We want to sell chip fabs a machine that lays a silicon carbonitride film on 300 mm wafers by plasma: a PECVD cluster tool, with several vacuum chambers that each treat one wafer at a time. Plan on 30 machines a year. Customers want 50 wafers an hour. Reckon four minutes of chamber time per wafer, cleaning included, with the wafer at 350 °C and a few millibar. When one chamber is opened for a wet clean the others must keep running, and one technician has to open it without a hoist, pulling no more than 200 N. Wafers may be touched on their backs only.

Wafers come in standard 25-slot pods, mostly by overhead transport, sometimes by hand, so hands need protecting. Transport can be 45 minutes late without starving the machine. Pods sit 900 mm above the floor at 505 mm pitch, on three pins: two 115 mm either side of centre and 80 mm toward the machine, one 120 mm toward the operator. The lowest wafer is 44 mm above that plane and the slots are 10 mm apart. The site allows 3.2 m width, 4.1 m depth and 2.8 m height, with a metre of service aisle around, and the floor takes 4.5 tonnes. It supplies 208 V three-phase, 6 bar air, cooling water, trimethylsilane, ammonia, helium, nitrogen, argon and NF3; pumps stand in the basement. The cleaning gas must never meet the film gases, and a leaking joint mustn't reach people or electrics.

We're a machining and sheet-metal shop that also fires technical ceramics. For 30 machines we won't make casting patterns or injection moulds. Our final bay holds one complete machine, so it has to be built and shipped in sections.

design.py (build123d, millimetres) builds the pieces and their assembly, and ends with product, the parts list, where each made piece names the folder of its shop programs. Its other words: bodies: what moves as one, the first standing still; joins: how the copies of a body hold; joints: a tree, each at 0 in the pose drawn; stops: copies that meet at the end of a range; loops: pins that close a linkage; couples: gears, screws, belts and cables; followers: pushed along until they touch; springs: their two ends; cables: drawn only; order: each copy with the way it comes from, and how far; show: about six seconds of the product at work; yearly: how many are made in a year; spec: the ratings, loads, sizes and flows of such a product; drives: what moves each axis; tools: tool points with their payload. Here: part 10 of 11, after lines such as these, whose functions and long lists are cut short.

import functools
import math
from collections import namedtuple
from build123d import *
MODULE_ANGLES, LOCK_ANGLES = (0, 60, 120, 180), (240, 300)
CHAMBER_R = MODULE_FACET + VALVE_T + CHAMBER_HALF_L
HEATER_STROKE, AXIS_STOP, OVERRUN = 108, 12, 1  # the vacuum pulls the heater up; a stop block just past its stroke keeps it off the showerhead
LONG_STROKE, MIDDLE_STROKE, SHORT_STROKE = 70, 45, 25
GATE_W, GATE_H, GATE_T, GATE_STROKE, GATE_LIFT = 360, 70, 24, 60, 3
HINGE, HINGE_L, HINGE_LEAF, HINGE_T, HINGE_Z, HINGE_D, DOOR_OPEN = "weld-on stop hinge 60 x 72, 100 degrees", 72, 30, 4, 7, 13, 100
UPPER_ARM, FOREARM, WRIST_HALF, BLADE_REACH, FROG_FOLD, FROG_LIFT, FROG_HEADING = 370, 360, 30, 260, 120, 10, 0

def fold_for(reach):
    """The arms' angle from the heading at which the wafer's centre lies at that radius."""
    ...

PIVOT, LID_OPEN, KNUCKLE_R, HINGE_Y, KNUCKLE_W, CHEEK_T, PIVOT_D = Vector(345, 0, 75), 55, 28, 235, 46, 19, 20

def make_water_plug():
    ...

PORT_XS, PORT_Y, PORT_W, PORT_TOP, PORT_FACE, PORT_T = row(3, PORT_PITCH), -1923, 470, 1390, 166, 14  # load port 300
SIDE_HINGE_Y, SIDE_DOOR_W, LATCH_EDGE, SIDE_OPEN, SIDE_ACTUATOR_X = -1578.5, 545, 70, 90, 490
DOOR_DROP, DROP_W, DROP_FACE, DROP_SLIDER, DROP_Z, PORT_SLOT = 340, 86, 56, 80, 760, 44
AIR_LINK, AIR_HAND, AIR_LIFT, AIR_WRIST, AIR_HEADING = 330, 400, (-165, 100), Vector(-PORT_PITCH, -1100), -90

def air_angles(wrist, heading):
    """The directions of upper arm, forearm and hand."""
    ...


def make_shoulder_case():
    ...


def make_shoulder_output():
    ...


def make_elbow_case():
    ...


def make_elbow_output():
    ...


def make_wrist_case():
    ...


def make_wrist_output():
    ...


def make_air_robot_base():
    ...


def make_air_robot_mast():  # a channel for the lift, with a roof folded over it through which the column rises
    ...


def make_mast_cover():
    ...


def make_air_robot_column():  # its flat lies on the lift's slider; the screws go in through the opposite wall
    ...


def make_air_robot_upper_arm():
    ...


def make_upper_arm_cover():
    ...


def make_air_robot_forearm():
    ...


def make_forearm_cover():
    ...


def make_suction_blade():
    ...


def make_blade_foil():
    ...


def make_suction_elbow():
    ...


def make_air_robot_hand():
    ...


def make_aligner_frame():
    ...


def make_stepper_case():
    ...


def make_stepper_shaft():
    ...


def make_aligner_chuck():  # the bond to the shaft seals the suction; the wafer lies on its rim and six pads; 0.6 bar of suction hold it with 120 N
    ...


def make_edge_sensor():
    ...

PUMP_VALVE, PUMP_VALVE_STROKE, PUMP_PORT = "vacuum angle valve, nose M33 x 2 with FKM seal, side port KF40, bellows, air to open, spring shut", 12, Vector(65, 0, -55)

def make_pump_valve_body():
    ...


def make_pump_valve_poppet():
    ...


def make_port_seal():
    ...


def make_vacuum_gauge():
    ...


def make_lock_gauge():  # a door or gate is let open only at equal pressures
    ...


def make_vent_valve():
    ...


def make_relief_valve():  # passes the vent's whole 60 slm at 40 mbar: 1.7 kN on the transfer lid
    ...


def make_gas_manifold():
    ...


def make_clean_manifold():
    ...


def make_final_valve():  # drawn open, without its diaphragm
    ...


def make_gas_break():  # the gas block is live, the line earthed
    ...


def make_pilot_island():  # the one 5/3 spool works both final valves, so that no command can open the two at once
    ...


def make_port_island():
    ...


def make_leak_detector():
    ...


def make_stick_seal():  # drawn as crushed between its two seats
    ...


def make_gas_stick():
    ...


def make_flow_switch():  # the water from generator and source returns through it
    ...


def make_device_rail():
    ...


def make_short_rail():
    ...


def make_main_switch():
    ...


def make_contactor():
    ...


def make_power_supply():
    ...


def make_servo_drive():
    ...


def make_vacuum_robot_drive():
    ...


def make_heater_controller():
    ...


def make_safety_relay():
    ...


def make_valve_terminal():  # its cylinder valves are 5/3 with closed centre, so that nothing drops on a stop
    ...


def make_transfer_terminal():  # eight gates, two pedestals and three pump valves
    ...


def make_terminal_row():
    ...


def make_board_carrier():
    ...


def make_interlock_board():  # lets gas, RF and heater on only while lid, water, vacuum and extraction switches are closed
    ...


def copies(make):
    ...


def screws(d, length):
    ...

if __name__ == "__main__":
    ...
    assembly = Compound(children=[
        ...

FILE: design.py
        *copies(make_shoulder_case),  # Shoulder case
        *copies(make_shoulder_output),  # Shoulder output
        *copies(make_elbow_case),  # Elbow case
        *copies(make_elbow_output),  # Elbow output
        *copies(make_wrist_case),  # Wrist case
        *copies(make_wrist_output),  # Wrist output
        *copies(make_air_robot_base),  # Air robot base
        *copies(make_air_robot_mast),  # Air robot mast
        *copies(make_mast_cover),  # Mast cover
        *copies(make_air_robot_column),  # Air robot column
        *copies(make_air_robot_upper_arm),  # Air robot upper arm
        *copies(make_upper_arm_cover),  # Upper arm cover
        *copies(make_air_robot_forearm),  # Air robot forearm
        *copies(make_forearm_cover),  # Forearm cover
        *copies(make_suction_blade),  # Suction blade
        *copies(make_blade_foil),  # Blade foil
        *copies(make_suction_elbow),  # Suction elbow
        *copies(make_air_robot_hand),  # Air robot hand
        *copies(make_aligner_frame),  # Aligner frame
        *copies(make_stepper_case),  # Stepper case
        *copies(make_stepper_shaft),  # Stepper shaft
        *copies(make_aligner_chuck),  # Aligner chuck
        *copies(make_edge_sensor),  # Edge sensor
        *copies(make_pump_valve_body),  # Pump valve body
        *copies(make_pump_valve_poppet),  # Pump valve poppet
        *copies(make_port_seal),  # Port seal
        *copies(make_vacuum_gauge),  # Vacuum gauge
        *copies(make_lock_gauge),  # Lock gauge
        *copies(make_vent_valve),  # Vent valve
        *copies(make_relief_valve),  # Relief valve
        *copies(make_gas_manifold),  # Gas manifold
        *copies(make_clean_manifold),  # Clean manifold
        *copies(make_final_valve),  # Final valve
        *copies(make_gas_break),  # Gas break
        *copies(make_pilot_island),  # Pilot island
        *copies(make_port_island),  # Port island
        *copies(make_leak_detector),  # Leak detector
        *copies(make_water_plug),  # Water plug
        *copies(make_short_rail),  # Short rail
        *copies(make_transfer_terminal),  # Transfer terminal
        *copies(make_stick_seal),  # Stick seal
        *copies(make_gas_stick),  # Gas stick
        *copies(make_flow_switch),  # Flow switch
        *copies(make_device_rail),  # Device rail
        *copies(make_main_switch),  # Main switch
        *copies(make_contactor),  # Contactor
        *copies(make_power_supply),  # Power supply
        *copies(make_servo_drive),  # Servo drive
        *copies(make_vacuum_robot_drive),  # Vacuum robot drive
        *copies(make_heater_controller),  # Heater controller
        *copies(make_safety_relay),  # Safety relay
        *copies(make_valve_terminal),  # Valve terminal
        *copies(make_terminal_row),  # Terminal row
        *copies(make_board_carrier),  # Board carrier
        *copies(make_interlock_board),  # Interlock board
        *screws(3, 10),  # Screw M3x10
        *screws(4, 10),  # Screw M4x10
        *screws(4, 12),  # Screw M4x12
        *screws(4, 16),  # Screw M4x16
        *screws(4, 35),  # Screw M4x35
        *screws(5, 8),  # Screw M5x8
        *screws(5, 12),  # Screw M5x12
        *screws(5, 20),  # Screw M5x20
        *screws(5, 25),  # Screw M5x25
        *screws(6, 12),  # Screw M6x12
        *screws(6, 16),  # Screw M6x16
        *screws(6, 20),  # Screw M6x20
        *screws(6, 25),  # Screw M6x25
        *screws(6, 30),  # Screw M6x30
        *screws(6, 35),  # Screw M6x35
        *screws(6, 50),  # Screw M6x50
        *screws(6, 55),  # Screw M6x55
        *screws(8, 16),  # Screw M8x16
        *screws(8, 20),  # Screw M8x20
        *screws(8, 25),  # Screw M8x25
        *screws(8, 30),  # Screw M8x30
        *screws(8, 35),  # Screw M8x35
        *screws(8, 55),  # Screw M8x55
        *screws(8, 70),  # Screw M8x70
        *screws(10, 25),  # Screw M10x25
        *screws(10, 30),  # Screw M10x30
        *screws(10, 40),  # Screw M10x40
        *screws(10, 45),  # Screw M10x45
        *screws(10, 55),  # Screw M10x55
        *screws(10, 60),  # Screw M10x60
    ])

def air_move(wrist_y):
    """The air robot's joints with its hand straight before the left port."""
    now, drawn = air_angles((AIR_WRIST.X, wrist_y), AIR_HEADING), air_angles(AIR_WRIST, AIR_HEADING)
    turns = [0] + [a - b for a, b in zip(now, drawn)]
    return {name: round(b - a, 1) for name, a, b in zip(("air shoulder", "air elbow", "air wrist"), turns, turns[1:])}


def frog_move(heading, reach=None):
    stroke = FROG_FOLD - fold_for(reach) if reach else 0
    return {"low ring": round(heading - stroke, 1), "high ring": round(2 * stroke, 1)}


def every(name, count, value):
    return {name.format(k + 1): value for k in range(count)}


AIR_OUT = PORT_Y + AIR_HAND
SHOW = [
    {"move": {**every("port {} clamp", 3, 90), "gate 1 press": GATE_LIFT, "lock door 1 press": GATE_LIFT}, "seconds": 0.3},
    {"move": {**every("port {} left key", 3, 90), **every("port {} right key", 3, 90), **every("port {} door", 3, MIDDLE_STROKE), "port 2 dock": -LONG_STROKE, "gate 1": GATE_STROKE, "lock door 1": GATE_STROKE}, "seconds": 0.6},
    {"move": {**every("port {} door drop", 3, -DOOR_DROP), "port 2 dock": 0, **frog_move(0, CHAMBER_R), "pedestal 2": SHORT_STROKE, "aligner": 360}, "seconds": 1.2},
    {"move": {**air_move((AIR_WRIST.Y + AIR_OUT) / 2), "vacuum lift": -FROG_LIFT / 4}, "seconds": 0.4},
    {"move": {**air_move(AIR_OUT), **frog_move(0), "vacuum lift": 0}, "seconds": 0.8},
    {"move": {"air lift": AIR_LIFT[0] + 20, **frog_move(120), "gate 1": 0, **every("module {} heater", 4, HEATER_STROKE), **every("module {} throttle", 4, 60), "transfer pump valve": PUMP_VALVE_STROKE}, "seconds": 1},
    {"move": {**every("module {} inner chamber", 4, LONG_STROKE), "gate 1 press": 0, "air lift": 0, "filter fan": 720}, "seconds": 0.6},
    {"move": {**every("module {} lid", 4, LID_OPEN), "module 1 wide door lock": 90, "module 1 narrow door lock": 90, "front end bottom door lock": 90}, "seconds": 1},
    {"move": {"module 1 wide door": DOOR_OPEN, "module 1 narrow door": DOOR_OPEN, "front end bottom door": SIDE_OPEN}, "seconds": 0.8},
]
VACUUM_WALLS = ["Transfer body-1", "Lock body-1", "Lock body-2", *[f"Chamber body-{k + 1}" for k in range(len(MODULE_ANGLES))]]
WETTED = [f"{name}-1" for name in ("Chamber body", "Inner chamber", "Wafer heater", "Heater insulator", "Heater top", "Lift pin", "Pumping ring", "Lid isolator", "Showerhead", "Blocker plate", "Gas block", "Feed tube", "Gas manifold", "Clean manifold")]

product = {
    "name": "PECVD cluster tool",
    "yearly": 30,
